A builder of transfer and handling machines, who also maintains them under contract, needs a high-torque AC servo motor to drive machine axes directly. The axes carry heavy belt pulleys, stop and hold under load, and must know their position after a power cut. A failed position sensor must be replaceable on the machine without disturbing the shaft. The motor bolts to a heavy metal frame in air up to 40 °C, with dust and washing water, and has no fan or coolant.

The customer's drive supplies 400 to 480 V three-phase and 24 V DC for holding. It reads sine/cosine signals of 128 periods a turn, absolute over 4,096 turns. The cables end in M40 and M23 plugs, and their direction must be adjustable on site.

Volume is 3,000 a year. The maker is an established motor firm with press, machining, grinding, welding, winding and painting shops. Regular suppliers cover all common casting, forging, extrusion, moulding, electronics and heat treatment.

| Target | Value |
|---|---|
| Torque at standstill | 30 N m at 23 A |
| Peak torque, seconds | 90 N m at 80 A |
| Top speed | 3,500 rpm |
| Power at 3,000 rpm | 5.2 kW |
| Side load, middle of shaft end | 3,300 N at 1,000 rpm or 2,300 N at 3,000 rpm, for 20,000 h |
| Holding torque, power off | at least 50 N m |
| Flange (IEC 60072 FF215) | 190 square, pilot 180 j6, four 14 mm holes on 215 |
| Shaft end | 38 k6 × 80, key 10 × 8 × 70, M12 centre thread |
| Flange face run-out | at most 0.1 mm |
| Room behind mounting face | 235 mm |
| Room above axis | 180 mm |
| Mass | at most 25 kg |
| Protection | IP65 |
| Cost to make | about €800 |

**Design reasoning**

## What the axis asks of the motor

The side load sizes the front end, and the standstill torque sizes the iron and copper. With bearing centres 119 mm apart and the load 63.5 mm ahead of the front one, 3,300 N at the shaft end becomes 3,300 × 182.5 / 119 = 5,060 N on the front bearing. The rear one sees 1,760 N.

At standstill there is no airflow, so the magnetic shear in the gap must stay modest. A 112 mm bore and 60 mm of iron give 30 / (2π × 0.056² × 0.06) = 25 kPa. I accept that for a body bolted to a heavy frame.

## Short end turns inside 235 mm

A distributed winding runs smoothly, but its end turns overlap. At this diameter I estimate 30 mm of overhang at each end, against 12 mm for a coil wound on a single tooth. Even using the free room in the front shield, the motor would grow by about 27 mm, to 239 mm. Tooth coils win.

Twelve teeth work with ten rotor poles. Each tooth is a separate segment, so its coil is wound in the open. A tongue and groove then hook the segments into a ring. A coil has 50 turns of 1.4 mm wire. Two in series and two such pairs in parallel give about 0.11 ohm a phase.

The cost aim picks the sheet: 0.5 mm M400-50A, 120 to a segment. Sheet of 0.35 mm would lose less at the 292 Hz of top speed, but would need 171.

## Keeping the torque smooth

Thirty nickel-plated neodymium magnets sit on ten flats in three packs. Ten poles and twelve teeth give 60 cogging cycles a turn, or one every 6°. The packs are therefore set 2° apart, using different keyways in one common sheet.

At 3,500 rpm a 20 g magnet pulls outward with 0.020 × 367² × 0.0515 = 139 N. Glue and a 0.4 mm glass bandage hold it, leaving a 0.8 mm air gap. Without glue the bandage would see 30 × 139 / (2π × 60 × 0.4) = 28 MPa, against several hundred for cured glass banding. An aluminium plate at each end takes balancing putty.

## A holding brake round the bearing

The brake is 27 mm thick. With the rear bearing behind it, the bearing hub would move back 18 mm. The motor would still fit, at 230 mm, but would need a longer housing and shaft and leave almost no room. So I choose a wide, flat brake that surrounds the hub.

Twelve springs of 125 N clamp a disc on both faces: 2 × 0.35 × 1,500 N × 0.0635 m = 67 N m, rated at 60. The disc slides on a toothed hub, so shaft end play does not alter the 0.2 mm gap.

## Bearings in aluminium that grows

A 6209 would fit the 45 mm shaft, but its 35 kN rating gives (35.1 / 5.06)³ × 10⁶ / 60,000 = 5,600 h. The 6309, at 55 kN, gives about 21,000 h.

The rear 6207 is fixed by a shoulder and shimmed circlips, which keeps the shaft steady at the encoder. The front bearing floats against a wave spring and takes up the shaft's growth. Both outer rings sit in C45 liners, because a bare aluminium seat would open around them when hot.

The shaft is C45, turned and ground. Bending at its 38 mm shoulder is 3,300 × 40 / 5,387 = 25 MPa. Tripled for the sharp corner and nearby keyway, with 3 × 8.4 MPa of shear at 90 N m, it becomes √(75² + 3 × 25²) = 87 MPa. That is low for C45, which stands about 200 MPa in rotating bending.

## Castings that hold stator and shields

An extruded housing would be cheap by the metre, but the lifting lugs and connector pad are local. A profile thick enough for both would have to be milled away nearly everywhere else. At 3,000 a year, gravity die casting in A356 suits the housing and both shields, with machining kept to seats, faces and holes. The thin encoder cover is pressure die cast in A380.

The housing is shrunk onto the stator, 0.09 mm tight. Aluminium outgrows steel by about 0.0016 mm/K on 175 mm, so the grip fades at around 80 °C. Three pins therefore back it up. Two carry the torque, 90 / 0.0851 / 2 = 530 N each, and the third stops the stack from moving rearward.

Close spigots align the two shields. Their dowels have play in the housing and only set the angle.

## Pieces by process

Stator and rotor sheets are stamped from strip with bonding varnish. The tooth caps are injection moulded in PPS-GF40. The connection ring is a heavy-copper circuit board that joins the 24 coil ends without hand wiring. The balance plates are blanked and then bored. The cover gasket is cut from FKM sheet, and the lead bush is moulded in FKM.

Brake, encoder, bearings, magnets, connectors, seals and temperature sensors are bought.

## Leads and water

Three 4 mm² phase leads and two brake leads rise through the rubber bush into the M40 connector. The earth lead has its own screw beside the bush. Three winding sensors report through the encoder, so they need no extra pins. Both connector elbows swivel, and no lead crosses to the rotor.

O-rings on the spigots, O-rings under the connectors, a lipped shaft seal and the cover gasket keep water out.

## Building it and getting back in

The segments are wound, hooked together, soldered to the ring and impregnated. Two of the pins are pressed into the housing, which is then heated, and the stator is lowered in from the rear. The third pin goes in behind it. The front shield is screwed on with its liner and spring.

The rotor carries the front bearing and is pressed into the rear shield, which already holds the brake. The two enter from the rear as one. They pause 50 mm out while the service plug is closed. A screw-driven guide must hold them there, in the works and in later repairs, or the magnets can pull the gap shut on the fitter's fingers. That need is still missed: the model has no such guide. The magnets' pull, along the shaft and sideways, has to be worked out first, then how the guide grips the shaft and the rear shield, and how stiff it must be. The shaft seal, power connector, encoder and cover follow.

To change the encoder, the fitter removes four cover screws, two arm screws and one central screw. The shaft stays in its bearings. Brake or rear bearing work means drawing out the rotor with the rear shield.

## Check against the brief

- **30 N m at 23 A:** to be tested. Hot copper loss is about 3 × 23² × 0.11 × 1.4 = 244 W. Some 0.14 m² of surface sheds only about 100 W at 60 K above the air, so the frame must take the rest, and 25 W from the released brake. This is the main thermal risk: the heat path through stator seat and flange has to be calculated before release.
- **90 N m at 80 A:** to be tested; estimated at 93 N m.
- **3,500 rpm:** to be tested. At 1.35 N m/A the motor generates about 286 V between lines, below the 400 V supply.
- **5.2 kW at 3,000 rpm:** to be tested. It needs 16.5 N m, with the iron losses of 0.5 mm sheet.
- **Side load for 20,000 h:** not shown yet. The side load alone gives about 21,000 h at either speed, but the rotor's weight and the magnets' sideways pull must be added; if they use up the surplus, the front bearing needs a higher rating. The margin is small, and grease life near 100 °C is to be tested.
- **Holding 50 N m:** met, 60 N m rated. When hot and 10 % under voltage, the coil pulls an estimated 1,850 N against 1,500 N of springs. That leaves little allowance for wear, so this brake is for holding, not routine stopping. How many stops after power cuts it stands must be settled with its maker.
- **Flange and shaft end:** met, at the sizes asked for.
- **Run-out 0.1 mm:** to be tested; play and float alone give 0.09 mm at worst. Both spigots are h5 in H6 bores, and their play of 0.025 + 0.018 = 0.043 mm can tilt the shaft by 0.043 / 119 × 190 = 0.07 mm across the flange. The front bearing's float can add 0.02 mm. Typical parts should give about half. Spigots at 0 / −0.03 mm would cost less to machine, but their 0.055 mm of play would bring the total to about 0.11 mm. Whether the last 0.01 mm covers faces out of square and bearing seats out of line must still be measured on built motors. The model doesn't limit these errors yet; the drawings must.
- **235 mm behind the face:** met by the motor alone, 212 mm with the signal elbow at its worst angle. Mated plugs must point sideways to stay within it.
- **180 mm above the axis:** met, 160 mm.
- **25 kg:** met by estimate, 20.5 to 22 kg; to be weighed.
- **Encoder change on the machine:** met, but the plain taper has no key, so the new encoder's angle must be set again.
- **Drive signals and plugs:** met by the bought encoder and connectors.
- **IP65:** to be tested.
- **€800:** not costed; supplier quotes and shop times are still to be added up. Castings, 0.5 mm sheet, one common rotor sheet and catalogue parts serve it.

design.py (build123d, millimetres) builds the pieces and their assembly, and ends with product, the parts list, where each made piece names the folder of its shop programs. Its other words: bodies: what moves as one, the first standing still; joins: how the copies of a body hold; joints: a tree, each at 0 in the pose drawn; holds_by: the pair that keeps a setting, or hand, or load; cables: drawn only; order: each copy with the way it comes from, and how far; show: about six seconds of the product at work; stands: false if it is held, hung or bolted down; mounted: what a wall, door or bench holds; carries: the load of its use; yearly: how many are made in a year; spec: the ratings, loads, sizes and flows of such a product; drives: what moves each axis; tolerances: datums, sizes and fits that matter, by piece. Part 1 of 3:

FILE: design.py
"""AC servo motor, frame 190, one stack: 10 poles, holding brake, multiturn encoder, shaft seal.

Pieces on the motor's axis are built with z along the shaft, from the mounting face to the rear, and y up.
"""
import math

from build123d import *


# ---------------------------------------------------------------- flange (IEC 60072 FF215)
FRAME = 190
HALF = FRAME / 2
FLANGE_T = 12
FLANGE_CORNER = 22
BOLT_CIRCLE, BOLT_HOLE = 215, 14
PILOT_D, PILOT_H = 180, 4  # j6
RELIEF_D, RELIEF_Z = 166, 1
LEAD = 0.5  # chamfer of seats and spigots
EDGE_BREAK = 0.3  # chamfer of the shields' cut edges that a hand meets
DRAFT, SHIELD_DRAFT, POCKET_DRAFT, LUG_DRAFT = 1, 1.5, 2.5, 3

# ---------------------------------------------------------------- stator housing
HOUSING_END = 147  # seam to the rear shield
FLAT = 30  # half width of the flats
SIDE_ARC, BOTTOM_ARC = 350, 300
CHANNEL, CHANNEL_R, CORNER_R = 62, 16, 6  # corner channels that clear the mounting bolts
FRONT_LUG_END, REAR_LUG = 32, (111, 131)
TOP_FACET = (52, 1.5)  # between the lugs the top falls toward its corners: from where, and how far
EYE_X, EYE_Z = 53, (22, 121)
PAD, PAD_H, PAD_Z, PAD_CORNER = 40, 5, 126, 2
LEAD_SLOT, LEAD_SLOT_Z = (24, 13), 3  # under the power connector, behind the pad's middle
BUSH_L, BUSH_RIM, BUSH_RIM_T, BUSH_SQUEEZE, LEAD_GRIP = 8, 28, 2, 0.4, 0.9  # strain relief in that slot, whose holes are a tenth under the leads
EARTH, EARTH_D, EARTH_Y = (-3.6, PAD_Z - 8.3), 4, HALF + PAD_H - BUSH_RIM_T  # earth screw, on the bare floor beside the slot
POWER_LEAD_D, BRAKE_LEAD_D, SENSOR_LEAD_D = 4, 1.6, 1.2  # 4, 0.5 and 0.14 mm2
FRONT_SEAT, REAR_SEAT, REAR_SEAT_Z = 172, 176, 103  # bores for the spigots
SPIGOT_PLAY, SPIGOT_BAND = 0.018, 0.018  # h5 in H6 bores, drawn at its small end: the spigots line the two bearings up, and so set the shaft square to the flange
SHRINK = 0.09  # H7/s6, tight up to about 85 C; hotter than that, the pins and the retaining compound hold the stator
RING_CORD, GLAND_DEPTH, GLAND_W = 2, 1.6, 2.8  # O-ring grooves
FRONT_SCREW = (83, 53)
FRONT_SCREWS = [(i * FRONT_SCREW[0], j * FRONT_SCREW[1]) for i in (-1, 1) for j in (-1, 1)]
FRONT_SINK_D, FRONT_SINK = 11, 6.5
CORNER_SCREW = (56, 85)
REAR_SCREWS = [(i * x, y) for x, y in (CORNER_SCREW, (CORNER_SCREW[1], -CORNER_SCREW[0])) for i in (-1, 1)]
DOWEL_D, DOWEL_L, DOWEL_IN, DOWEL_HOLE = 4, 10, 4.5, 7
DOWEL_PLAY = 0.3  # in the housing: a dowel only clocks its shield, and leaves the centring to the spigot
FRONT_DOWEL, REAR_DOWEL = (53, -83), (83, 53)
CLEARANCE = {2.5: 2.9, 3: 3.4, 4: 4.5, 5: 5.5, 6: 6.6}
PITCH = {2.5: 0.45, 3: 0.5, 4: 0.7, 5: 0.8, 6: 1, 8: 1.25, 12: 1.75}
# tapped holes: thread, its depth, depth of the core drill
FRONT_TAP, REAR_TAP, EYE_TAP, PAD_TAP = (6, 16.5, 19), (6, 12, 14.5), (8, 15, 17.5), (4, 8.5, 10)
BRAKE_TAP, COVER_TAP, SIGNAL_TAP = (5, 8.3, 9.6), (4, 6.7, 7.8), (2.5, 5.4, 6.4)
SHAFT_TAP, ENCODER_TAP = (12, 28, 33), (4, 21, 23)

# ---------------------------------------------------------------- bearings and seal
FRONT_BEARING, FRONT_BEARING_Z = (45, 100, 25, 17.5, 8), 11  # 6309: bore, outside, width, ball, balls
REAR_BEARING, REAR_BEARING_Z = (35, 72, 17, 11, 9), 134  # 6207
REAR_BEARING_END = REAR_BEARING_Z + REAR_BEARING[2]
FLOAT, REAR_GRIP = 0.03, 0.02  # the front outer ring slides; the rear one is pressed in
LINER_WALL, LINER_GRIP = 3, 0.09  # each ring sits in a steel liner that grows as it does; the liners stay tight in the shields up to 105 and 135 C
WAVE_OD, WAVE_ID, WAVE_T, WAVE_H, WAVES = 99, 86, 0.8, 2, 4  # fitted height
SEAL_OD, SEAL_W, SEAL_STOP, RUBBER_GRIP = 62, 7, 56, 0.2
BORE_CLIP_GROOVE, BORE_CLIP_T, BORE_CLIP_SLOT = 75, 2.5, 2.65  # DIN 472 72
SHAFT_CLIP_GROOVE, SHAFT_CLIP_T, SHAFT_CLIP_SLOT = 33, 1.5, 1.6  # DIN 471 35
SHIM_T, BORE_SHIM, SHAFT_SHIM = 0.5, (56, 71.9), (35.1, 45)  # DIN 988, picked in steps of 0.05 so that each circlip stands tight on the far flank of its groove
BORE_CLIP_Z, SHAFT_CLIP_END = REAR_BEARING_Z - SHIM_T - BORE_CLIP_T, REAR_BEARING_END + SHIM_T + SHAFT_CLIP_T

# ---------------------------------------------------------------- front shield, inside
FRONT_SPIGOT_END, FRONT_GLAND_Z = 21, 15
FRONT_HUB_R, FRONT_HUB_END = 58.5, 35
FRONT_POCKET_R, FRONT_FLOOR = 79, 10
RIBS, RIB_W, FRONT_RIB_TOP, CAST_FILLET = 8, 7, 19, 3

# ---------------------------------------------------------------- rear shield
DOME_R, DOME_TOP = 750, 161.4
EDGE_R = 0.8
SEAT_Z, SEAT_EDGE, SEAT_R = 153, 42, 20  # the four lowered corners
RECESS_D, RECESS_Z = 120.6, 155.2  # round seat of the cover
PORT, PORT_D, PORT_SINK_D, PORT_Z = (77, 7), 4, 10, 154
PORT_RING = (4.2, 7.9, 1)  # DIN 7603 4 x 8, under the screw's head
PORT_VENT = (8, 1)  # lets the port's air past the brake
REAR_SPIGOT_Z, REAR_GLAND_Z, REAR_SPIGOT_R = 139, 141.5, 82
LAND_Z, REAR_FLOOR, REAR_POCKET = 146, 149.5, (47, 80)  # seat of the brake, and pockets in it
REAR_HUB_D, REAR_HUB_Z = 88, 128
BOSS_D, BOSS_Z, BOSS_BORE, SHOULDER_D = 75, 159, 48, 64  # seat of the encoder
BRAKE_CIRCLE, ARM_CIRCLE = 150, 58
PASSAGE_R, PASSAGE_ANGLE, PASSAGE_D, SLEEVE = 49, 300, 7, (5.2, 5)  # for the thermistors' leads, lined with a sleeve that their plug passes

# ---------------------------------------------------------------- encoder cover
COVER_D, COVER_Z, COVER_FACE = 119.4, 156, 159
CAP, CAP_NOTCH, CAP_NOTCH_R, CAP_CORNER, CAP_ARC = 48, 30, 8, 2, 200
CAP_TOP, CAP_DOME, CAP_WALL = 190, 500, 2.5
PANEL, PANEL_DEPTH = (84, 28, 3), 0.7
COVER_SCREW, COVER_SINK_D, COVER_SINK_Z = 37, 9.5, 157.6
COVER_SCREWS = [(i * COVER_SCREW, j * COVER_SCREW) for i in (-1, 1) for j in (-1, 1)]
STOP_D, GASKET_D, GASKET_T, GASKET_W, GASKET_HOLE = 7.4, 120, 1.6, 3, 9  # FKM of 65 Shore A; stops limit its squeeze to a quarter
COVER_SKIM = 0.4  # the sealing face and the stops are faced in one set-up
COVER_SEAL_Z = COVER_Z + COVER_SKIM
SIGNAL_Y, SIGNAL_Z, SIGNAL_SEAT, SIGNAL_HOLE = 47.3, 173.3, 26, 13
SCREW_RIB_W, SCREW_RIB_Y = 6, 39  # inside, for the connector's screws

# ---------------------------------------------------------------- stator
SLOTS, SHEET, CORE_Z, CORE_L = 12, 0.5, 41, 60  # stacks and packs are built to their height, varnish included, within half a sheet
SHEETS = round(CORE_L / SHEET)
CORE_END = CORE_Z + CORE_L
WEDGE = 180 / SLOTS
STATOR_D, STATOR_BORE = 175, 112
TOOTH_W, TOOTH_ROOT, YOKE_X = 17, 59.5, 77
TIP_X, TIP_Y = 56.5, 12
TONGUE, TONGUE_R, TONGUE_PLAY = (83.6, 1.1), 1.8, 0.05  # its centre lies beyond the joint, so that the groove holds it by its neck
PIN_D, PIN_L, PIN_R = 5, 12, STATOR_D / 2 - 2.4  # pins through the housing, under the label
STOP_PLAY = 0.5  # lets the last pin pass behind the tallest stack
PINS = [(PIN_R, CORE_Z + 6), (PIN_R, CORE_END - 6), (PIN_R - 2.5, CORE_END + STOP_PLAY + PIN_D / 2)]  # two clock the stator and carry its torque; the third is its rear stop
BACK_NOTCH = (PIN_D + 0.1, 2.7)
JIG_SLOT, JIG_SLOTS = (4, 1.5), [(63, 0, 0), (81.5, 13, 99), (81.5, -13, 81)]  # they line the sheets up while bonding
SKIRT_ROOT, SKIRT_TIP, SKIRT_L, SKIRT_END = (0.05, 1.4), (0.32, 1.13), 29.8, 19.5  # faces of the cap's skirts, from the iron
TAPE_W, TAPE_T = 10, 0.1  # covers the iron where the two caps' skirts meet
PAPER_T, PAPER_LAP, PAPER_OVER = 0.25, 6.5, 5  # phase paper round each coil's outer corners: it laps the skirt, and stands out past the stack
SADDLE_H, CHEEK_T, CHEEK_H, CHEEK_CORNER = 2.5, 1.5, 13, (4, 6)
COIL_X, COIL_GAP, COIL_PLAY = (60.5, 75.3), 1.5, 0.05
COIL_LEAD_D, COIL_LEAD, COIL_TIP = 1.4, (73, 6.5), 0.7
BOARD_ID, BOARD_OD, BOARD_T, POTTING_T = 123, 169, 2, 1.5
BOARD_Z = CORE_END + CHEEK_H
BOARD_TOP = BOARD_Z + BOARD_T
PHASE_PADS, PHASE_HOLE, COIL_HOLE = [(-9.5, 80), (0, 80), (9.5, 80)], 3, 1.7
PTC, PTC_X, PTC_COILS = (4, 12, 3), 64.5, (4, 8, 0)  # sleeved, on the end turns of one coil of W, V and U, counted from 0
TEETH = [WEDGE + 2 * WEDGE * k for k in range(SLOTS)]

# ---------------------------------------------------------------- rotor
POLES, PACKS, SKEW = 10, 3, 2
PACK_L = CORE_L / PACKS
ROTOR_FLAT, MAGNET_W, MAGNET_T, MAGNET_EDGE = 49, 29, 5.8, 2.3
MAGNET_RIB, MAGNET_PLAY = 1, 0.1
ROTOR_HOLE, ROTOR_HOLE_CIRCLE = 10, 80
KEYWAY_STEP = 3 * 360 / POLES + SKEW  # each pack takes another keyway
BANDAGE_T = 0.4
KEY_SIDES = (0, 180)  # inner keys and keyways come in opposite pairs, so that the rotor is balanced as drawn
PLATE_D, PLATE_T, PLATE_HOLE, PLATE_HOLE_CIRCLE, PLATE_GRIP = 108, 3, 7, 90, 0.09

# ---------------------------------------------------------------- shaft
SHAFT_D, SHAFT_L = 38, 80  # IEC 60072 shaft end 38 k6 x 80
ROTOR_SEAT, COLLAR_D, COLLAR_T, HUB_SEAT, SHAFT_END = 55, 64, 4, 45, 156
K5, SLIP, ROTOR_GRIP, HUB_GRIP = 0.01, 0.04, 0.05, 0.04
SEAT_LIMITS, END_LIMITS = (0.002, 0.013), (0.002, 0.018)  # over the nominal size: k5 under both bearings, k6 at the shaft end
COLLAR_Z = CORE_END + PLATE_T
HUB_Z, HUB_END = COLLAR_Z + COLLAR_T, 128
TAPER_D, TAPER_L, TAPER = 9.4, 9, 1 / 3  # seat of the encoder's 1:3 shaft
TAPER_END = TAPER_D - TAPER_L * TAPER
# DIN 6885 A keys: width, height, length, keyway's depth, seat, middle
OUTPUT_KEY = (10, 8, 70, 5, SHAFT_D, -SHAFT_L / 2)
ROTOR_KEY = (8, 7, 56, 4, ROTOR_SEAT, CORE_Z + CORE_L / 2)
BRAKE_KEY = (8, 7, 16, 4, HUB_SEAT, (HUB_Z + HUB_END) / 2)
KEY_TOP, KEY_GRIP = 0.3, 0.03  # keyways P9

# ---------------------------------------------------------------- brake and encoder
# Twelve springs of 125 N clamp the disc on both faces: 2 x 0.35 x 1500 N x 0.0635 m = 67 N m.
# The coil's 645 ampere-turns pull 2500 N across the gap, and still 1850 N at 120 C and 10 % under 24 V.
# The flange's rim sets the gap and shuts the disc in; it is non-magnetic, so that it leads no flux past the outer pole's gap.
# The disc slides on its hub, so the shaft's end play leaves the gap alone.
BRAKE_D, BRAKE_FLAT, BRAKE_BORE, BRAKE_FACE, BRAKE_GAP = 160, 74, REAR_HUB_D + 0.2, 130.5, 0.2
BRAKE_WINDOW, BRAKE_BACK = (102, 136), 5
ARMATURE_T, ARMATURE_ID, ARMATURE_PLAY = 5, 90, 0.15
LINING, DISC_T, DISC_WEB, DISC_BOSS = (117, 137), 3, 2, (70, 8)
ARMATURE_Z = BRAKE_FACE - ARMATURE_T
FRICTION_Z = ARMATURE_Z - BRAKE_GAP - DISC_T
BRAKE_FLANGE_T, BRAKE_FLANGE_ID, BRAKE_RIM = 3.5, 74, 2
BRAKE_LOBE, BRAKE_SCREW_Z, BRAKE_SINK_D = (69.5, 20), 128, 9.2  # the lobes carry the screws and keep the armature from turning
BRAKE_SPRING, BRAKE_SPRING_R, BRAKE_SPRING_ANGLES, BRAKE_POCKET_D = (4.8, 7.6, 12), 73.3, (9, 27, 62), 8
SPLINE_TEETH, SPLINE_ROOT, SPLINE_TIP, SPLINE_PLAY = 30, (29, 1.9), (31, 0.9), 0.05  # radius and half width of a tooth; straight flanks
SERVICE_PLUG, SERVICE_SOCKET, SERVICE_PITCH = (10, 10, 3.6), (12, 12, 5.6), 2.2  # parts the brake's and the thermistors' leads at the rear shield
SERVICE_Y, SERVICE_Z = -BRAKE_FLAT - SERVICE_SOCKET[2] / 2, BRAKE_FACE + SERVICE_SOCKET[0] / 2
ENCODER_D, ENCODER_Z, ENCODER_END, ARM_T = 37, 161, 184, 0.5
ENCODER_SCREW_Z, ENCODER_SCREW_L = 177, 40
PLUG, SENSOR_PLUG, PLUG_Y, SENSOR_PLUG_Z, PLUG_GRIP = (11, 7, 5), (4, 6, 2.8), 17.5, 164.5, 0.03

# ---------------------------------------------------------------- connectors: z up from the base, mouth toward -y
POWER_PITCH, POWER_BASE_T, POWER_NECK = 30.5, 5, 19
POWER_AXIS, POWER_TOP, POWER_BODY, POWER_MOUTH, POWER_INSERT = 39, 59.5, 34.5, 69, (36, 52)
POWER_INSERT_D, POWER_BORE = 35, 26
POWER_PINS = {"V": (0, 6.6), "U": (6.6, 0), "W": (-6.6, 0), "PE": (0, -6.6)}
BRAKE_PINS = [(-7.1, 8.3), (7.1, 8.3)]
POWER_PIN_L, BRAKE_PIN_L = 16, 10
POWER_WAYS = {"V": (-1.8, 2), "U": (6.6, 2), "W": (-6.6, 2)}  # where the leads rise, from the pad's middle
BRAKE_WAYS = [(-9.6, 5), (9.6, 5)]
LID_SCREW, LID_SEAT = (15.8, -20), 48.5
SIGNAL_BASE, SIGNAL_PITCH, SIGNAL_BASE_T, SIGNAL_SCREW_SEAT, SIGNAL_NECK = 25.5, 19.8, 5.6, 3.4, 7
SIGNAL_AXIS, SIGNAL_TOP, SIGNAL_MOUTH, SIGNAL_INSERT = 24.3, 37.5, 37.2, (17, 28.7)
CRIMP = 5  # barrel behind each contact
POWER_SWIVEL, SIGNAL_SWIVEL = [-225, 45], [-90, 90]  # clear of the rear eye and of the rear shield
EYE_D, EYE_WIRE, EYE_COLLAR, EYE_SHANK = 36, 8, (20, 6), 13  # DIN 580 M8
LABEL = (0.15, 25, 76)

UP = (Align.CENTER, Align.CENTER, Align.MIN)
DOWN = (Align.CENTER, Align.CENTER, Align.MAX)


# ================================================================ helpers
def tan(degrees):
    return math.tan(math.radians(degrees))


def polar(r, degrees):
    return r * math.cos(math.radians(degrees)), r * math.sin(math.radians(degrees))


def turned(point, degrees):
    return polar(math.hypot(*point), math.degrees(math.atan2(point[1], point[0])) + degrees)


def square(pitch):
    return [(i * pitch / 2, j * pitch / 2) for i in (-1, 1) for j in (-1, 1)]


def arc_fall(radius, start, end):
    """How far a flat arc falls between two distances from its crown."""
    return math.sqrt(radius**2 - start**2) - math.sqrt(radius**2 - end**2)


def nearest(sketch, point):
    return sketch.vertices().sort_by_distance((*point, 0))[0]


def figure(points, plane=Plane.XY):
    """A closed figure through (u, v) or (u, v, corner radius)."""
    with BuildSketch(plane) as flat:
        with BuildLine():
            Polyline(*[p[:2] for p in points], close=True)
        make_face()
        for p in points:
            if len(p) > 2:
                fillet(nearest(flat, p[:2]), p[2])
    return flat.sketch


def section(*points):
    """Half a section (radius, z), to be revolved about z."""
    return figure(points, Plane.XZ)


def tube(inside, outside, start, end):
    return section((inside / 2, start), (outside / 2, start), (outside / 2, end), (inside / 2, end))


def dome(radius, top, reach, bottom, plane=Plane.XZ):
    with BuildSketch(plane) as flat:
        with BuildLine():
            rim = (reach, top - arc_fall(radius, 0, reach))
            RadiusArc((0, top), rim, radius)
            Polyline(rim, (reach, bottom), (0, bottom), (0, top))
        make_face()
    return flat.sketch


def drafted(outline, start, end, angle):
    """The outline drawn up from start to end, its sides leaning in."""
    with BuildPart() as prism:
        extrude(Plane.XY.offset(start) * outline, amount=end - start, dir=(0, 0, 1))
        draft(prism.faces() - prism.faces().filter_by(Plane.XY), Plane.XY.offset(start), angle)
    return prism.part


def tapped(tap, point=140):
    """What drill and tap take out below z = 0."""
    d, thread, drilled = tap
    core = (d - PITCH[d]) / 2
    with BuildPart() as hole:
        revolve(section((0, 0), (d / 2, 0), (d / 2, -thread), (core, -thread), (core, -drilled), (0, -drilled - core * tan(90 - point / 2))), Axis.Z)
    return hole.part


def facing_front(z):
    return Plane((0, 0, z), x_dir=(1, 0, 0), z_dir=(0, 0, -1))


def on_front(z, points):
    """Places on a face that looks toward the shaft end."""
    return [Location((x, y, z), (180, 0, 0)) for x, y in points]


def on_rear(z, points):
    return [Location((x, y, z)) for x, y in points]


def on_top(y, points):
    return [Location((x, y, z), (-90, 0, 0)) for x, z in points]


BOLTS = [polar(BOLT_CIRCLE / 2, 45 + 90 * k) for k in range(4)]
EYES = [(-EYE_X, EYE_Z[0]), (EYE_X, EYE_Z[1])]
POWER_SCREWS = [(x, PAD_Z + z) for x, z in square(POWER_PITCH)]
SIGNAL_SCREWS = [(x, SIGNAL_Z + z) for x, z in square(SIGNAL_PITCH)]
BRAKE_SCREWS = [polar(BRAKE_CIRCLE / 2, 45 + 90 * k) for k in range(4)]
BRAKE_SPRINGS = [polar(BRAKE_SPRING_R, half + side * a) for half in (0, 180) for side in (-1, 1) for a in BRAKE_SPRING_ANGLES]
ARM_SCREWS = [(-ARM_CIRCLE / 2, 0), (ARM_CIRCLE / 2, 0)]
COIL_LEADS = [turned((COIL_LEAD[0], side * COIL_LEAD[1]), a) for a in TEETH for side in (-1, 1)]
PIN_PLACES = [Plane((*polar(r, TEETH[0]), z), z_dir=(*polar(1, TEETH[0]), 0)).location for r, z in PINS]
CHANNEL_FOOT = CHANNEL + (HALF - CHANNEL) * tan(DRAFT)
FLAT_EDGE = HALF - FLAT * tan(DRAFT)


# ================================================================ housings
def body_outline(lugs=False, fall=0):
    """The body's section; at the lugs its upper and lower corners are square. fall: of the top's facets."""
    side = FLAT_EDGE - arc_fall(SIDE_ARC, FLAT, CHANNEL)
    low = HALF - (0 if lugs else arc_fall(BOTTOM_ARC, FLAT, CHANNEL))
    heel = (CHANNEL + (HALF - low) * tan(DRAFT), -low)
    with BuildSketch() as flat:
        with BuildLine():
            Polyline((0, HALF), *([(TOP_FACET[0], HALF)] if fall else []), (CHANNEL + fall * tan(DRAFT), HALF - fall), (CHANNEL_FOOT, CHANNEL), (side, CHANNEL))
            RadiusArc((side, CHANNEL), (FLAT_EDGE, FLAT), SIDE_ARC)
            Polyline((FLAT_EDGE, FLAT), (HALF, 0), (FLAT_EDGE, -FLAT))
            RadiusArc((FLAT_EDGE, -FLAT), (side, -CHANNEL), SIDE_ARC)
            Polyline((side, -CHANNEL), (CHANNEL_FOOT, -CHANNEL), heel)
            if lugs:
                Line(heel, (0, -HALF))
            else:
                RadiusArc(heel, (FLAT, -HALF), BOTTOM_ARC)
                Line((FLAT, -HALF), (0, -HALF))
            Line((0, -HALF), (0, HALF))
        make_face()
        for way in (-1, 1):
            fillet(nearest(flat, (CHANNEL_FOOT, way * CHANNEL)), CHANNEL_R)
            fillet(nearest(flat, (side, way * CHANNEL)), CORNER_R)
            if not lugs:
                fillet(nearest(flat, (CHANNEL, way * HALF)), CORNER_R)
        mirror(about=Plane.YZ)
    return flat.sketch


def housing_body(start, end, pad_stock=0):
    """The housing's outside as the die gives it, with lugs and connector pad."""
    root = HALF - 2 * CORNER_R
    lean = (HALF - root) * tan(LUG_DRAFT)
    with BuildPart() as lugs:
        for way, (a, b) in ((1, (start - 2 * lean, FRONT_LUG_END)), (1, REAR_LUG), (-1, REAR_LUG)):
            extrude(figure([(way * root, a - lean), (way * HALF, a), (way * HALF, b), (way * root, b + lean)], Plane.YZ), amount=HALF, both=True)
        extrude(Plane.XY.offset(start) * body_outline(lugs=True), amount=end - start, dir=(0, 0, 1), mode=Mode.INTERSECT)
    with BuildPart() as body:
        extrude(Plane.XY.offset(start) * body_outline(fall=TOP_FACET[1]), amount=EYE_Z[1] - start, dir=(0, 0, 1))
        extrude(Plane.XY.offset(EYE_Z[1]) * body_outline(), amount=end - EYE_Z[1], dir=(0, 0, 1))
        add(lugs.part)
        with BuildSketch(Plane((0, HALF, PAD_Z), x_dir=(1, 0, 0), z_dir=(0, 1, 0))):
            RectangleRounded(PAD + 2 * PAD_H * tan(LUG_DRAFT), PAD + 2 * PAD_H * tan(LUG_DRAFT), PAD_CORNER)
        extrude(amount=PAD_H + pad_stock, taper=LUG_DRAFT)
    return body.part


def housing_bore():
    """(radius, z) from the rear: spigot seat, stator seat, shoulder, front seat; long lead-ins for the O-rings."""
    rear, stator, front = REAR_SEAT / 2, STATOR_D / 2, FRONT_SEAT / 2
    return [(rear + LEAD, HOUSING_END), (rear, HOUSING_END - 3 * LEAD), (rear, REAR_SEAT_Z + 3 * LEAD), (stator, REAR_SEAT_Z), (stator, CORE_Z),
            (front, CORE_Z), (front, FLANGE_T + 3 * LEAD), (front + LEAD, FLANGE_T)]


def make_stator_housing():
    with BuildPart() as housing:
        add(housing_body(FLANGE_T, HOUSING_END))
        revolve(section((0, HOUSING_END), *housing_bore(), (0, FLANGE_T)), Axis.Z, mode=Mode.SUBTRACT)
        with Locations(on_top(HALF + PAD_H, [(0, PAD_Z)])):
            Cylinder(BUSH_RIM / 2, BUSH_RIM_T, align=DOWN, mode=Mode.SUBTRACT)
        with BuildSketch(on_top(HALF + PAD_H, [(0, PAD_Z + LEAD_SLOT_Z)])[0]):
            SlotOverall(*LEAD_SLOT)
        extrude(amount=-PAD / 2, mode=Mode.SUBTRACT)
        with Locations(on_top(EARTH_Y, [EARTH])):
            Hole(EARTH_D / 2, PAD / 2)
        with Locations(PIN_PLACES):
            Cylinder(PIN_D / 2 - K5, 2 * PIN_L, align=UP, mode=Mode.SUBTRACT)
        for places, tap in ((on_front(FLANGE_T, FRONT_SCREWS), FRONT_TAP), (on_rear(HOUSING_END, REAR_SCREWS), REAR_TAP),
                            (on_top(HALF, EYES), EYE_TAP), (on_top(HALF + PAD_H, POWER_SCREWS), PAD_TAP)):
            hole = tapped(tap)
            with Locations(places):
                add(hole, mode=Mode.SUBTRACT)
        with Locations(on_front(FLANGE_T, [FRONT_DOWEL]) + on_rear(HOUSING_END, [REAR_DOWEL])):
            Cylinder((DOWEL_D + DOWEL_PLAY) / 2, DOWEL_HOLE, align=DOWN, mode=Mode.SUBTRACT)
    return housing.part


def flange_plate(start, end):
    """The square plate, full size at its back."""
    grow = (end - FLANGE_T) * tan(SHIELD_DRAFT)
    with BuildPart() as plate:
        with BuildSketch(facing_front(end)):
            RectangleRounded(FRAME + 2 * grow, FRAME + 2 * grow, FLANGE_CORNER + grow)
        extrude(amount=end - start, taper=SHIELD_DRAFT)
    return plate.part


def front_pocket():
    """The cast hollow between bearing hub and spigot, with its ribs left standing."""
    top = CORE_Z
    lean = (top - FRONT_FLOOR) * tan(POCKET_DRAFT)
    foot = RIB_W / 2 + (FRONT_RIB_TOP - FRONT_FLOOR) * tan(POCKET_DRAFT)
    flank = [(foot + CAST_FILLET, FRONT_FLOOR - 1), (foot + CAST_FILLET, FRONT_FLOOR), (foot, FRONT_FLOOR, 2), (RIB_W / 2, FRONT_RIB_TOP, 2)]
    rib = figure([*flank, *[(-y, *rest) for y, *rest in flank[::-1]]], Plane.YZ)
    with BuildPart() as pocket:
        revolve(section((FRONT_HUB_R, FRONT_FLOOR, CAST_FILLET), (FRONT_POCKET_R, FRONT_FLOOR, CAST_FILLET), (FRONT_POCKET_R + lean, top), (FRONT_HUB_R - lean, top)), Axis.Z)
        for k in range(RIBS):
            extrude(rib.rotate(Axis.Z, 360 / RIBS * k), amount=HALF, dir=(*polar(1, 360 / RIBS * k), 0), mode=Mode.SUBTRACT)
    return pocket.part


def front_bore():
    """(radius, z) from the hub's end: liner seat, spring seat, the seal's stop and its seat."""
    seat, floor, stop = FRONT_BEARING[1] / 2 + LINER_WALL, FRONT_BEARING_Z - WAVE_H, RELIEF_Z + SEAL_W
    return [(seat + 2 * LEAD, FRONT_HUB_END), (seat, FRONT_HUB_END - 2 * LEAD), (seat, floor), (SEAL_STOP / 2, floor), (SEAL_STOP / 2, stop),
            (SEAL_OD / 2, stop), (SEAL_OD / 2, RELIEF_Z + 2 * LEAD), (SEAL_OD / 2 + LEAD, RELIEF_Z)]


def front_relief():
    """(radius, z) from the pilot's face down to the sunk face."""
    rim = RELIEF_D / 2
    return [(rim + 2 * LEAD, -PILOT_H), (rim, 2 * LEAD - PILOT_H), (rim, RELIEF_Z)]


def make_front_shield():
    spigot, pilot = (FRONT_SEAT - SPIGOT_PLAY) / 2, PILOT_D / 2
    with BuildPart() as shield:
        add(flange_plate(0, FLANGE_T))
        chamfer(shield.faces().filter_by(Plane.XY).edges(), EDGE_BREAK)
        revolve(section((0, 0), (0, -PILOT_H), (pilot - LEAD, -PILOT_H), (pilot, LEAD - PILOT_H), (pilot, 0)), Axis.Z)
        revolve(section((0, -PILOT_H), *front_relief(), (0, RELIEF_Z)), Axis.Z, mode=Mode.SUBTRACT)
        revolve(section((0, FLANGE_T), (spigot, FLANGE_T), (spigot, FRONT_SPIGOT_END - 2 * LEAD), (spigot - 2 * LEAD, FRONT_SPIGOT_END),
                        (FRONT_HUB_R + CAST_FILLET, FRONT_SPIGOT_END), (FRONT_HUB_R + CAST_FILLET, FRONT_HUB_END), (0, FRONT_HUB_END)), Axis.Z)
        add(front_pocket(), mode=Mode.SUBTRACT)
        revolve(tube(FRONT_SEAT - 2 * GLAND_DEPTH, FRONT_SEAT, FRONT_GLAND_Z, FRONT_GLAND_Z + GLAND_W), Axis.Z, mode=Mode.SUBTRACT)
        revolve(section((0, FRONT_HUB_END), *front_bore(), (0, RELIEF_Z)), Axis.Z, mode=Mode.SUBTRACT)
        with Locations(on_front(0, BOLTS)):
            Hole(BOLT_HOLE / 2, FLANGE_T)
        chamfer(shield.edges(Select.LAST).filter_by(GeomType.CIRCLE), EDGE_BREAK)
        with Locations(on_front(0, FRONT_SCREWS)):
            CounterBoreHole(CLEARANCE[6] / 2, FRONT_SINK_D / 2, FRONT_SINK, FLANGE_T)
        chamfer(shield.edges(Select.LAST).filter_by(GeomType.CIRCLE).group_by(Axis.Z)[0], EDGE_BREAK)
        with Locations(on_front(0, [FRONT_DOWEL])):
            Hole(DOWEL_D / 2 - K5, FLANGE_T)
        chamfer(shield.edges(Select.LAST).filter_by(GeomType.CIRCLE).group_by(Axis.Z)[0], EDGE_BREAK)
    return shield.part


def rear_plate(start):
    """The domed plate as the die gives it, full size at its joint face."""
    with BuildPart() as plate:
        add(drafted(body_outline(), HOUSING_END, DOME_TOP + 1, SHIELD_DRAFT))
        revolve(dome(DOME_R, DOME_TOP, 1.25 * HALF, HOUSING_END, Plane.YZ), Axis.Z, mode=Mode.INTERSECT)
        fillet(plate.faces().sort_by(Axis.Z)[-1].outer_wire().edges(), EDGE_R)
        if start < HOUSING_END:
            extrude(Plane.XY.offset(HOUSING_END) * body_outline(), amount=HOUSING_END - start, dir=(0, 0, -1))
    return plate.part


def rear_pockets():
    """Cast pockets behind the brake, between straight ribs that take its screws; one rib swells round the port."""
    start = LAND_Z - 2
    with BuildSketch(Plane.XY.offset(start)) as flat:
        Circle(REAR_POCKET[1])
        Circle(REAR_POCKET[0], mode=Mode.SUBTRACT)
        with PolarLocations(sum(REAR_POCKET) / 2, RIBS):
            Rectangle(HALF / 2, 2 * RIB_W, mode=Mode.SUBTRACT)
        with Locations(PORT):
            Circle(PORT_SINK_D / 2 + 2, mode=Mode.SUBTRACT)
        fillet(flat.vertices(), CAST_FILLET)
    with BuildPart() as pockets:
        for face in flat.sketch.faces():
            extrude(face, amount=REAR_FLOOR - start, dir=(0, 0, 1), taper=2 * POCKET_DRAFT)
        fillet(pockets.edges().group_by(Axis.Z)[-1], CAST_FILLET / 2)
    return pockets.part


def rear_bore():
    """(radius, z) from the hub's end: liner seat, shoulder, opening for the circlip pliers."""
    seat = REAR_BEARING[1] / 2 + LINER_WALL
    return [(seat + LEAD, REAR_HUB_Z), (seat, REAR_HUB_Z + 2 * LEAD), (seat, REAR_BEARING_END), (SHOULDER_D / 2, REAR_BEARING_END),
            (SHOULDER_D / 2, REAR_BEARING_END + 1), (BOSS_BORE / 2, REAR_BEARING_END + 1), (BOSS_BORE / 2, BOSS_Z)]


# inner corners of the lowered seats, and the way out to the rim from each
SEATS = [((i * x, y), (i, j)) for i in (-1, 1) for x, y, j in ((SEAT_EDGE, CHANNEL, 1), (round(CHANNEL_FOOT, 1), -SEAT_EDGE, -1))]


def make_rear_shield():
    # the cut edges of the cover's seat, the port's seat and the lowered corners are broken by EDGE_BREAK, and drawn square
    spigot, hub = (REAR_SEAT - SPIGOT_PLAY) / 2, REAR_HUB_D / 2
    lean = (LAND_Z - REAR_SPIGOT_Z) * tan(POCKET_DRAFT)
    with BuildPart() as shield:
        add(rear_plate(HOUSING_END))
        revolve(section((0, HOUSING_END), (spigot, HOUSING_END), (spigot, REAR_SPIGOT_Z + 2 * LEAD), (spigot - 2 * LEAD, REAR_SPIGOT_Z), (REAR_SPIGOT_R + lean, REAR_SPIGOT_Z),
                        (REAR_SPIGOT_R, LAND_Z), (hub, LAND_Z), (hub, REAR_HUB_Z + LEAD), (hub - LEAD, REAR_HUB_Z), (0, REAR_HUB_Z)), Axis.Z)
        add(rear_pockets(), mode=Mode.SUBTRACT)
        revolve(tube(REAR_SEAT - 2 * GLAND_DEPTH, REAR_SEAT, REAR_GLAND_Z, REAR_GLAND_Z + GLAND_W), Axis.Z, mode=Mode.SUBTRACT)
        revolve(section((0, BOSS_Z), (BOSS_D / 2, BOSS_Z), (BOSS_D / 2, RECESS_Z), (RECESS_D / 2, RECESS_Z), (RECESS_D / 2, DOME_TOP + 1), (0, DOME_TOP + 1)), Axis.Z, mode=Mode.SUBTRACT)
        revolve(section((0, REAR_HUB_Z), *rear_bore(), (0, BOSS_Z)), Axis.Z, mode=Mode.SUBTRACT)
        with BuildSketch(Plane.XY.offset(SEAT_Z)):
            with Locations([(x + i * HALF / 2, y + j * HALF / 2) for (x, y), (i, j) in SEATS]):
                RectangleRounded(HALF, HALF, SEAT_R)
        extrude(amount=DOME_TOP - SEAT_Z, mode=Mode.SUBTRACT)
        with Locations(on_rear(SEAT_Z, REAR_SCREWS)):
            Hole(CLEARANCE[6] / 2, SEAT_Z - HOUSING_END)
        with Locations(on_rear(PORT_Z, [PORT])):
            Cylinder(PORT_SINK_D / 2, DOME_TOP - PORT_Z, align=UP, mode=Mode.SUBTRACT)
            Hole(PORT_D / 2, PORT_Z - LAND_Z)
        with Locations(on_front(LAND_Z, [PORT])):
            Cylinder(PORT_VENT[0] / 2, PORT_VENT[1], align=DOWN, mode=Mode.SUBTRACT)
        with Locations(on_rear(RECESS_Z, [polar(PASSAGE_R, PASSAGE_ANGLE)])):
            Hole(PASSAGE_D / 2, RECESS_Z - LAND_Z)
        with Locations(on_rear(BOSS_Z, ARM_SCREWS)):
            Hole(3 / 2, BOSS_Z - REAR_BEARING_END)
        for places, hole in ((on_front(LAND_Z, BRAKE_SCREWS), tapped(BRAKE_TAP)), (on_rear(RECESS_Z, COVER_SCREWS), tapped(COVER_TAP, 180))):
            with Locations(places):
                add(hole, mode=Mode.SUBTRACT)
        with Locations(on_front(HOUSING_END, [REAR_DOWEL])):
            Cylinder(DOWEL_D / 2 - K5, DOWEL_IN + LEAD, align=DOWN, mode=Mode.SUBTRACT)
    return shield.part


# bore, outside, length
FRONT_LINER = (FRONT_BEARING[1] + FLOAT, FRONT_BEARING[1] + 2 * LINER_WALL + LINER_GRIP, FRONT_HUB_END - FRONT_BEARING_Z + WAVE_H)
REAR_LINER = (REAR_BEARING[1] - REAR_GRIP, REAR_BEARING[1] + 2 * LINER_WALL + LINER_GRIP, REAR_BEARING_END - REAR_HUB_Z)
LINER_GROOVE = (REAR_BEARING_END - BORE_CLIP_Z - BORE_CLIP_SLOT, REAR_BEARING_END - BORE_CLIP_Z)


def liner_section(size):
    """From the end that seats in the shield: a lead-in outside there, and one for the bearing at the mouth."""
    inside, outside, length = size[0] / 2, size[1] / 2, size[2]
    return section((inside, 0), (outside - LEAD, 0), (outside, 2 * LEAD), (outside, length), (inside + LEAD, length), (inside, length - 2 * LEAD))


def make_front_liner():
    with BuildPart() as liner:
        revolve(liner_section(FRONT_LINER), Axis.Z)
    return liner.part


def make_rear_liner():
    with BuildPart() as liner:
        revolve(liner_section(REAR_LINER), Axis.Z)
        revolve(tube(REAR_BEARING[1] - 1, BORE_CLIP_GROOVE, *LINER_GROOVE), Axis.Z, mode=Mode.SUBTRACT)
    return liner.part


def cap_outline(inset=0):
    """The cover's cross: flat on top, bulged on three sides, notched round the screws."""
    crown, notch = CAP - inset, CAP_NOTCH - inset
    tip = crown - arc_fall(CAP_ARC - inset, 0, notch)
    with BuildSketch() as flat:
        with BuildLine():
            Polyline((-tip, notch), (-notch, notch), (-notch, crown), (notch, crown), (notch, notch), (tip, notch))
            for turn in (0, -90, -180):
                ThreePointArc(*[turned(p, turn) for p in ((tip, notch), (crown, 0), (tip, -notch))])
            for side in (-1, 1):
                Polyline((side * tip, -notch), (side * notch, -notch), (side * notch, -tip))
        make_face()
        corners = flat.vertices().sort_by_distance((0, 0, 0))
        fillet(corners[:4], CAP_NOTCH_R + inset)
        for corner in corners[4:]:
            fillet(nearest(flat, (corner.X, corner.Y)), CAP_CORNER)
    return flat.sketch


def cover_room():
    """The hollow under the cap, less the two ribs that take the connector's screws."""
    with BuildPart() as room:
        add(drafted(cap_outline(CAP_WALL - LEAD / 2), COVER_Z, CAP_TOP, SHIELD_DRAFT))
        revolve(dome(CAP_DOME, CAP_TOP - CAP_WALL, COVER_D / 2, COVER_Z), Axis.Z, mode=Mode.INTERSECT)
        fillet(room.faces().sort_by(Axis.Z)[-1].outer_wire().edges(), EDGE_R)
        with BuildSketch(Plane.XY.offset(COVER_Z + 1)):
            with Locations([(side * SIGNAL_PITCH / 2, (SCREW_RIB_Y + CAP) / 2 + 2) for side in (-1, 1)]):
                RectangleRounded(SCREW_RIB_W - 1, CAP - SCREW_RIB_Y + 4, 2)
        extrude(amount=CAP_TOP - COVER_Z, taper=-SHIELD_DRAFT, mode=Mode.SUBTRACT)
    return room.part


def cover_holes(stock=0):
    """Cored holes with their sunk seats."""
    lean, sink, hole = tan(LUG_DRAFT), COVER_SINK_D / 2, CLEARANCE[4] / 2
    with BuildPart() as pin:
        revolve(section((0, RECESS_Z - stock), (hole - stock * lean, RECESS_Z - stock), (hole + (COVER_SINK_Z - RECESS_Z) * lean, COVER_SINK_Z), (sink, COVER_SINK_Z),
                        (sink + CAP_WALL * lean, COVER_SINK_Z + CAP_WALL), (0, COVER_SINK_Z + CAP_WALL)), Axis.Z)
    with BuildPart() as pins:
        with Locations(COVER_SCREWS):
            add(pin.part)
    return pins.part


def cover_stops(stock=0):
    """Low rings round the screws, which seat beside the gasket."""
    with BuildPart() as stops:
        with BuildSketch(facing_front(COVER_Z)):
            with Locations(COVER_SCREWS):
                Circle(STOP_D / 2)
        extrude(amount=COVER_Z - RECESS_Z + stock, taper=2 * LUG_DRAFT)
    return stops.part


def cover_outside():
    with BuildPart() as cap:
        add(drafted(cap_outline(), COVER_FACE, CAP_TOP + 1, DRAFT))
        revolve(dome(CAP_DOME, CAP_TOP, COVER_D / 2, COVER_FACE), Axis.Z, mode=Mode.INTERSECT)
        fillet(cap.faces().sort_by(Axis.Z)[-1].outer_wire().edges(), EDGE_R)
    with BuildPart() as panel:
        with BuildSketch(Plane.XY.offset(CAP_TOP - 2 * CAP_WALL)):
            RectangleRounded(*PANEL)
        extrude(amount=3 * CAP_WALL, taper=-LUG_DRAFT)
        revolve(dome(CAP_DOME, CAP_TOP - PANEL_DEPTH, COVER_D / 2, COVER_FACE), Axis.Z, mode=Mode.SUBTRACT)
    with BuildPart() as outside:
        revolve(section((0, COVER_Z), (COVER_D / 2, COVER_Z), (COVER_D / 2 - (COVER_FACE - COVER_Z) * tan(SHIELD_DRAFT), COVER_FACE, LEAD), (0, COVER_FACE)), Axis.Z)
        add(cap.part)
        add(panel.part, mode=Mode.SUBTRACT)
    return outside.part


def make_encoder_cover():
    with BuildPart() as cover:
        add(cover_outside())
        add(cover_room(), mode=Mode.SUBTRACT)
        add(cover_stops())
        with BuildSketch(Plane.XY.offset(COVER_Z)):  # sealing face
            Circle(RECESS_D / 2)
            with Locations(COVER_SCREWS):
                Circle(STOP_D / 2, mode=Mode.SUBTRACT)
        extrude(amount=COVER_SKIM, mode=Mode.SUBTRACT)
        add(cover_holes(), mode=Mode.SUBTRACT)
        with BuildSketch(Plane((0, SIGNAL_Y, SIGNAL_Z), x_dir=(1, 0, 0), z_dir=(0, 1, 0))):
            RectangleRounded(SIGNAL_SEAT, SIGNAL_SEAT, CAP_CORNER)
        extrude(amount=CAP_WALL, mode=Mode.SUBTRACT)
        with Locations(on_top(SIGNAL_Y, [(0, SIGNAL_Z)])):
            Cylinder(SIGNAL_HOLE / 2, CAP - SCREW_RIB_Y, align=DOWN, mode=Mode.SUBTRACT)
        hole = tapped(SIGNAL_TAP)
        with Locations(on_top(SIGNAL_Y, SIGNAL_SCREWS)):
            add(hole, mode=Mode.SUBTRACT)
    return cover.part


def make_cover_gasket():
    """A narrow ring, with an eye round each screw."""
    with BuildSketch() as window:
        Circle(GASKET_D / 2 - GASKET_W)
        with Locations(COVER_SCREWS):
            Circle(GASKET_HOLE / 2 + GASKET_W, mode=Mode.SUBTRACT)
        fillet([v for v in window.vertices() if abs(v.Y) > GASKET_W], GASKET_W / 2)
    with BuildPart() as gasket:
        with BuildSketch():
            Circle(GASKET_D / 2)
            add(window.sketch, mode=Mode.SUBTRACT)
            with Locations(COVER_SCREWS):
                Circle(GASKET_HOLE / 2, mode=Mode.SUBTRACT)
        extrude(amount=GASKET_T)
    return gasket.part


# ================================================================ stator: x along the tooth
def make_stator_sheet():
    with BuildPart() as sheet:
        with BuildSketch():
            edge = YOKE_X * tan(WEDGE)
            flank = [(STATOR_BORE / 3, TIP_Y), (TIP_X, TIP_Y), (TOOTH_ROOT, TOOTH_W / 2), (YOKE_X, TOOTH_W / 2), (YOKE_X, edge), polar(HALF, WEDGE)]
            Polygon(*[(x, -y) for x, y in flank], *flank[::-1], align=None)
            Circle((STATOR_D + SHRINK) / 2, mode=Mode.INTERSECT)
            Circle(STATOR_BORE / 2, mode=Mode.SUBTRACT)
            with Locations(turned(TONGUE, WEDGE)):
                Circle(TONGUE_R)
            with Locations(turned(TONGUE, -WEDGE)):
                Circle(TONGUE_R + TONGUE_PLAY, mode=Mode.SUBTRACT)
            with Locations((STATOR_D / 2, 0)):
                RectangleRounded(2 * BACK_NOTCH[1], BACK_NOTCH[0], LEAD, mode=Mode.SUBTRACT)
            with Locations([Location((x, y, 0), (0, 0, turn)) for x, y, turn in JIG_SLOTS]):
                Rectangle(*JIG_SLOT, mode=Mode.SUBTRACT)
        extrude(amount=SHEET)
    return sheet.part


def skirt_outline(faces, side, z):
    """One skirt of a tooth cap: it lines tip, flank and yoke, between two distances from the iron."""
    slope = (TOOTH_ROOT - TIP_X) / (TIP_Y - TOOTH_W / 2)
    short = (faces[0] - SKIRT_ROOT[0])

    def lining(t):
        tip = lambda y: (TOOTH_ROOT + t * math.hypot(1, slope) - (y - TOOTH_W / 2) * slope, y)
        return [tip(TIP_Y - short), tip(TOOTH_W / 2 + t), (YOKE_X - t, TOOTH_W / 2 + t), (YOKE_X - t, SKIRT_END - short)]

    return figure([(x, side * y) for x, y in lining(faces[0]) + lining(faces[1])[::-1]], Plane.XY.offset(z))


def make_tooth_cap():
    wide = TOOTH_W / 2 + SKIRT_ROOT[1]
    lean = CHEEK_H * tan(DRAFT)
    inner, outer = COIL_X[0] - COIL_PLAY, COIL_X[1] + PAPER_T + COIL_PLAY
    with BuildPart() as cap:
        extrude(figure([(-wide, 0), (wide, 0), (wide - COIL_PLAY, SADDLE_H, 2), (COIL_PLAY - wide, SADDLE_H, 2)], Plane.YZ.offset(inner - LEAD)), amount=outer - inner + 2 * LEAD, dir=(1, 0, 0))
        for x, reach in ((inner - CHEEK_T / 2, TIP_Y + 1), (outer + CHEEK_T / 2, SKIRT_END)):  # cheeks hold the coil
            loft([figure([(x + i * (CHEEK_T / 2 - t), j * (reach - 2 * t)) for i, j in ((-1, -1), (1, -1), (1, 1), (-1, 1))], Plane.XY.offset(z)) for t, z in ((0, 0), (lean, CHEEK_H))], ruled=True)
        for side in (-1, 1):
            corner = [(SKIRT_END - CHEEK_CORNER[0], CHEEK_H), (SKIRT_END, CHEEK_H), (SKIRT_END, CHEEK_H - CHEEK_CORNER[1])]  # a way out for the thermistors' leads
            extrude(figure([(side * y, z) for y, z in corner], Plane.YZ.offset(outer)), amount=CHEEK_T, dir=(1, 0, 0), mode=Mode.SUBTRACT)
            loft([skirt_outline(SKIRT_ROOT, side, 0), skirt_outline(SKIRT_TIP, side, -SKIRT_L)], ruled=True)
    return cap.part


def make_slot_tape():
    with BuildPart() as tape:
        extrude(skirt_outline((0, TAPE_T), 1, 0), amount=TAPE_W / 2, both=True)
    return tape.part


COIL_WINDOW = (TOOTH_W + 2 * (SKIRT_ROOT[1] + COIL_PLAY), CORE_L + 2 * (SADDLE_H + COIL_PLAY))


def coil_flank(x):
    return x * tan(WEDGE) - COIL_GAP / 2 / math.cos(math.radians(WEDGE))


def make_phase_paper():
    """Folded round the coil's outer corner: it parts the coil from its neighbour, and from the iron at the segments' joint."""
    start, end, lift = COIL_X[0] + LEAD, COIL_X[1], PAPER_T / math.cos(math.radians(WEDGE))
    lap = coil_flank(end) - PAPER_LAP
    with BuildPart() as paper:
        extrude(figure([(start, coil_flank(start)), (end, coil_flank(end)), (end, lap), (end + PAPER_T, lap), (end + PAPER_T, coil_flank(end + PAPER_T) + lift), (start, coil_flank(start) + lift)]),
                amount=CORE_L / 2 + PAPER_OVER, both=True)
    return paper.part


def make_coil():
    # 50 turns of 1.4 mm wire, neighbours in opposite senses; drawn as one envelope
    with BuildPart() as coil:
        for x in COIL_X:
            build = coil_flank(x) - COIL_WINDOW[0] / 2
            with BuildSketch(Plane.YZ.offset(x)):
                RectangleRounded(COIL_WINDOW[0] + 2 * build, COIL_WINDOW[1] + 2 * build, build + 2)
        loft(ruled=True)
        with BuildSketch(Plane.YZ.offset(COIL_X[0])):
            RectangleRounded(*COIL_WINDOW, 2)
        extrude(amount=COIL_X[1] - COIL_X[0], mode=Mode.SUBTRACT)
        with Locations([(COIL_LEAD[0], side * COIL_LEAD[1], CORE_L / 2 + 2 * SADDLE_H) for side in (-1, 1)]):
            Cylinder(COIL_LEAD_D / 2, CHEEK_H - 2 * SADDLE_H + BOARD_T + COIL_TIP, align=UP)
    return coil.part


def make_connection_ring():
    with BuildPart() as board:
        with BuildSketch():
            Circle(BOARD_OD / 2)
            Circle(BOARD_ID / 2, mode=Mode.SUBTRACT)
            for points, d in ((COIL_LEADS, COIL_HOLE), (PHASE_PADS, PHASE_HOLE)):
                with Locations(points):
                    Circle(d / 2, mode=Mode.SUBTRACT)
        extrude(amount=BOARD_T)
    return board.part


def make_potting():
    """Resin over the ring's rear face, its solder joints and the roots of the phase leads."""
    with BuildPart() as potting:
        revolve(tube(BOARD_ID, BOARD_OD, 0, POTTING_T), Axis.Z)
        for points, d, depth in ((COIL_LEADS, COIL_LEAD_D, COIL_TIP), (PHASE_PADS, POWER_LEAD_D + 0.4, POTTING_T)):
            with Locations(points):
                Cylinder(d / 2, depth, align=UP, mode=Mode.SUBTRACT)
    return potting.part


# on the sloping top of a coil's end turns, from the stack's end
PTC_SEAT = Location((PTC_X, 0, (COIL_WINDOW[1] - CORE_L - COIL_WINDOW[0]) / 2 + coil_flank(PTC_X)), (0, -WEDGE, 0))


def make_thermistor():
    with BuildPart() as sensor:
        Box(*PTC, align=UP)
        fillet(sensor.edges().filter_by(Axis.Y), 0.8)
    return sensor.part


# ================================================================ rotor
def shaft_steps():
    """(diameter, start, end) from the output end."""
    return [(SHAFT_D + K5, -SHAFT_L, 0), (FRONT_BEARING[0] + K5, 0, FRONT_BEARING_Z + FRONT_BEARING[2]), (ROTOR_SEAT + ROTOR_GRIP, FRONT_BEARING_Z + FRONT_BEARING[2], COLLAR_Z),
            (COLLAR_D, COLLAR_Z, HUB_Z), (HUB_SEAT + HUB_GRIP, HUB_Z, REAR_BEARING_Z), (REAR_BEARING[0] + K5, REAR_BEARING_Z, SHAFT_END)]

def shaft_outline():
    """(radius, z) over the whole shaft, with a lead-in wherever a piece is pushed on."""
    points = []
    for d, start, end in shaft_steps():
        r = d / 2
        cut, run = (LEAD, 2 * LEAD) if start == 0 else (2 * LEAD, 2 * LEAD) if start < 0 else (LEAD, LEAD)
        points += [(r - cut, start), (r, start + run)] if start <= COLLAR_Z else [(r, start)]
        points += [(r, end - LEAD), (r - LEAD, end)] if start >= COLLAR_Z else [(r, end)]
    return points


def key_place(key, turn=0):
    """On the keyway's floor, the key's length along the shaft."""
    return Rot(0, 0, turn) * Plane((0, key[4] / 2 - key[3], key[5]), x_dir=(0, 0, 1), z_dir=(0, 1, 0)).location


CENTRE_MOUTH = 18.1  # 60 degree centre of DIN 332 D M12, without its short counterbore


def make_shaft():
    with BuildPart() as shaft:
        revolve(section((0, -SHAFT_L), *shaft_outline(), (0, SHAFT_END)), Axis.Z)
        revolve(tube(SHAFT_CLIP_GROOVE, HUB_SEAT, SHAFT_CLIP_END - SHAFT_CLIP_SLOT, SHAFT_CLIP_END), Axis.Z, mode=Mode.SUBTRACT)
        revolve(section((0, -SHAFT_L), (CENTRE_MOUTH / 2, -SHAFT_L), (0, CENTRE_MOUTH / 2 / tan(30) - SHAFT_L)), Axis.Z, mode=Mode.SUBTRACT)
        revolve(section((0, SHAFT_END), (TAPER_D / 2, SHAFT_END), (TAPER_END / 2, SHAFT_END - TAPER_L), (TAPER_END / 2, SHAFT_END - TAPER_L - 1), (0, SHAFT_END - TAPER_L - 1)), Axis.Z, mode=Mode.SUBTRACT)
        for places, hole in ((on_front(-SHAFT_L, [(0, 0)]), tapped(SHAFT_TAP)), (on_rear(SHAFT_END, [(0, 0)]), tapped(ENCODER_TAP))):
            with Locations(places):
                add(hole, mode=Mode.SUBTRACT)
        for key, turn in ((OUTPUT_KEY, 0), *((key, turn) for key in (ROTOR_KEY, BRAKE_KEY) for turn in KEY_SIDES)):
            with BuildSketch(key_place(key, turn)):
                SlotOverall(key[2] - KEY_GRIP, key[0] - KEY_GRIP)
            extrude(amount=key[1], mode=Mode.SUBTRACT)
    return shaft.part


def rotor_outline():
    """Ten flats for the magnets, with a low rib between each two."""
    y = MAGNET_W / 2 + MAGNET_PLAY
    pole = [(ROTOR_FLAT + MAGNET_RIB, -y), (ROTOR_FLAT, -y), (ROTOR_FLAT, y), (ROTOR_FLAT + MAGNET_RIB, y)]
    return [turned(p, 90 + 360 / POLES * k) for k in range(POLES) for p in pole]


def keyway_outline(key, turn=0):
    half, top = key[0] / 2 + SLIP / 2, key[4] / 2 + key[1] - key[3] + KEY_TOP
    return [turned(p, turn) for p in ((-half, key[4] / 2 - key[3]), (half, key[4] / 2 - key[3]), (half, top), (-half, top))]


ROTOR_HOLES = [polar(ROTOR_HOLE_CIRCLE / 2, 90 + 360 / POLES * k) for k in range(POLES)]
PLATE_HOLES = [polar(PLATE_HOLE_CIRCLE / 2, 90 + 180 / POLES * k) for k in range(2 * POLES)]  # for balancing putty, up to 65 g mm a plate
PLATE_BORE = ROTOR_SEAT + ROTOR_GRIP - PLATE_GRIP
PACK_TURNS = [KEYWAY_STEP * (k - 1) for k in range(PACKS)]
KEYWAY_TURNS = [turn + side for turn in PACK_TURNS for side in KEY_SIDES]


def make_rotor_sheet():
    with BuildPart() as sheet:
        with BuildSketch():
            Polygon(*rotor_outline(), align=None)
            Circle(ROTOR_SEAT / 2, mode=Mode.SUBTRACT)
            for turn in KEYWAY_TURNS:
                Polygon(*keyway_outline(ROTOR_KEY, turn), align=None, mode=Mode.SUBTRACT)
            with Locations(ROTOR_HOLES):
                Circle(ROTOR_HOLE / 2, mode=Mode.SUBTRACT)
        extrude(amount=SHEET)
    return sheet.part


def make_magnet():
    half = MAGNET_W / 2
    with BuildPart() as magnet:
        with BuildSketch():
            with BuildLine():
                Polyline((-half, MAGNET_EDGE), (-half, 0), (half, 0), (half, MAGNET_EDGE))
                ThreePointArc((half, MAGNET_EDGE), (0, MAGNET_T), (-half, MAGNET_EDGE))
            make_face()
        extrude(amount=PACK_L - 2 * MAGNET_PLAY)
    return magnet.part


def make_bandage():
    inside = 2 * (ROTOR_FLAT + MAGNET_T)
    with BuildPart() as bandage:
        revolve(tube(inside, inside + 2 * BANDAGE_T, 0, CORE_L), Axis.Z)
    return bandage.part


def make_balance_plate():
    with BuildPart() as plate:
        revolve(tube(PLATE_BORE, PLATE_D, 0, PLATE_T), Axis.Z)
        chamfer(plate.edges().filter_by(GeomType.CIRCLE).group_by(SortBy.RADIUS)[0], LEAD)
        with Locations(on_rear(PLATE_T, PLATE_HOLES)):
            Hole(PLATE_HOLE / 2, PLATE_T)
    return plate.part


def make_key(key):
    with BuildPart() as part:
        with BuildSketch():
            SlotOverall(key[2], key[0])
        extrude(amount=key[1])
        chamfer(part.faces().filter_by(Axis.Z).edges(), 0.4)
    return part.part


# ================================================================ bearings, rings and seals
def make_inner_ring(size):
    """Inner ring with its balls and cage."""
    bore, outside, width, ball, balls = size
    track = (bore + outside) / 4
    with BuildPart() as ring:
        revolve(section((bore / 2, 0, 1), (track - 0.3 * ball, 0), (track - 0.3 * ball, width), (bore / 2, width, 1)), Axis.Z)
        revolve(tube(2 * track - 0.3 * ball, 2 * track + 0.3 * ball, width / 2 - 0.6, width / 2 + 0.6), Axis.Z)
        with Locations((0, 0, width / 2)):
            with PolarLocations(track, balls):
                Sphere(ball / 2, rotation=(0, 90, 0))
    return ring.part


def make_outer_ring(size):
    """Outer ring with its race and two shields."""
    bore, outside, width, ball, _ = size
    track = (bore + outside) / 4
    with BuildPart() as ring:
        revolve(section((track + 0.3 * ball, 0), (outside / 2, 0, 1), (outside / 2, width, 1), (track + 0.3 * ball, width)), Axis.Z)
        with Locations((0, 0, width / 2)):
            Torus(track, ball / 2 + SLIP, mode=Mode.SUBTRACT)
        for z in (0.6, width - 1.2):
            revolve(tube(2 * track - 0.6 * ball + 0.2, 2 * track + 0.7 * ball, z, z + 0.6), Axis.Z)
    return ring.part


def make_wave_spring():
    rise = (WAVE_H - WAVE_T) / 2
    rims = [Edge.make_spline([(*polar(d / 2, a), rise + rise * math.cos(math.radians(WAVES * a))) for a in range(0, 360, 10)], periodic=True) for d in (WAVE_ID, WAVE_OD)]
    with BuildPart() as spring:
        extrude(Face.make_surface_from_curves(*rims), amount=WAVE_T, dir=(0, 0, 1))
    return spring.part


def make_shaft_circlip():
    inner, wide, lug, gap = SHAFT_CLIP_GROOVE / 2, 3.9, 5.6, 5
    with BuildPart() as ring:
        with BuildSketch():
            with Locations((0, 0.2 * wide)):
                Circle(inner + 0.8 * wide)
            with Locations((0, -inner)):
                Rectangle(3 * gap, 2 * lug)
            Circle(inner + lug, mode=Mode.INTERSECT)
            Circle(inner, mode=Mode.SUBTRACT)
            with Locations((0, -inner)):
                Rectangle(gap, 3 * lug, mode=Mode.SUBTRACT)
            with Locations((-gap, -inner - 2.4), (gap, -inner - 2.4)):
                Circle(1.25, mode=Mode.SUBTRACT)
        extrude(amount=SHAFT_CLIP_T)
    return ring.part


def make_bore_circlip():
    outer, wide, lug, gap = BORE_CLIP_GROOVE / 2, 6.4, 7.8, 9.6
    with BuildPart() as ring:
        with BuildSketch():
            Circle(outer + wide)
            with Locations((0, -0.2 * wide)):
                Circle(outer - 0.8 * wide, mode=Mode.SUBTRACT)
            with Locations((0, -outer)):
                Rectangle(gap + 13, 2 * lug)
            Circle(outer, mode=Mode.INTERSECT)
            with Locations((0, -outer)):
                Rectangle(gap, 3 * lug, mode=Mode.SUBTRACT)
            with Locations((-8, 5 - outer), (8, 5 - outer)):
                Circle(1.5, mode=Mode.SUBTRACT)
        extrude(amount=BORE_CLIP_T)
    return ring.part
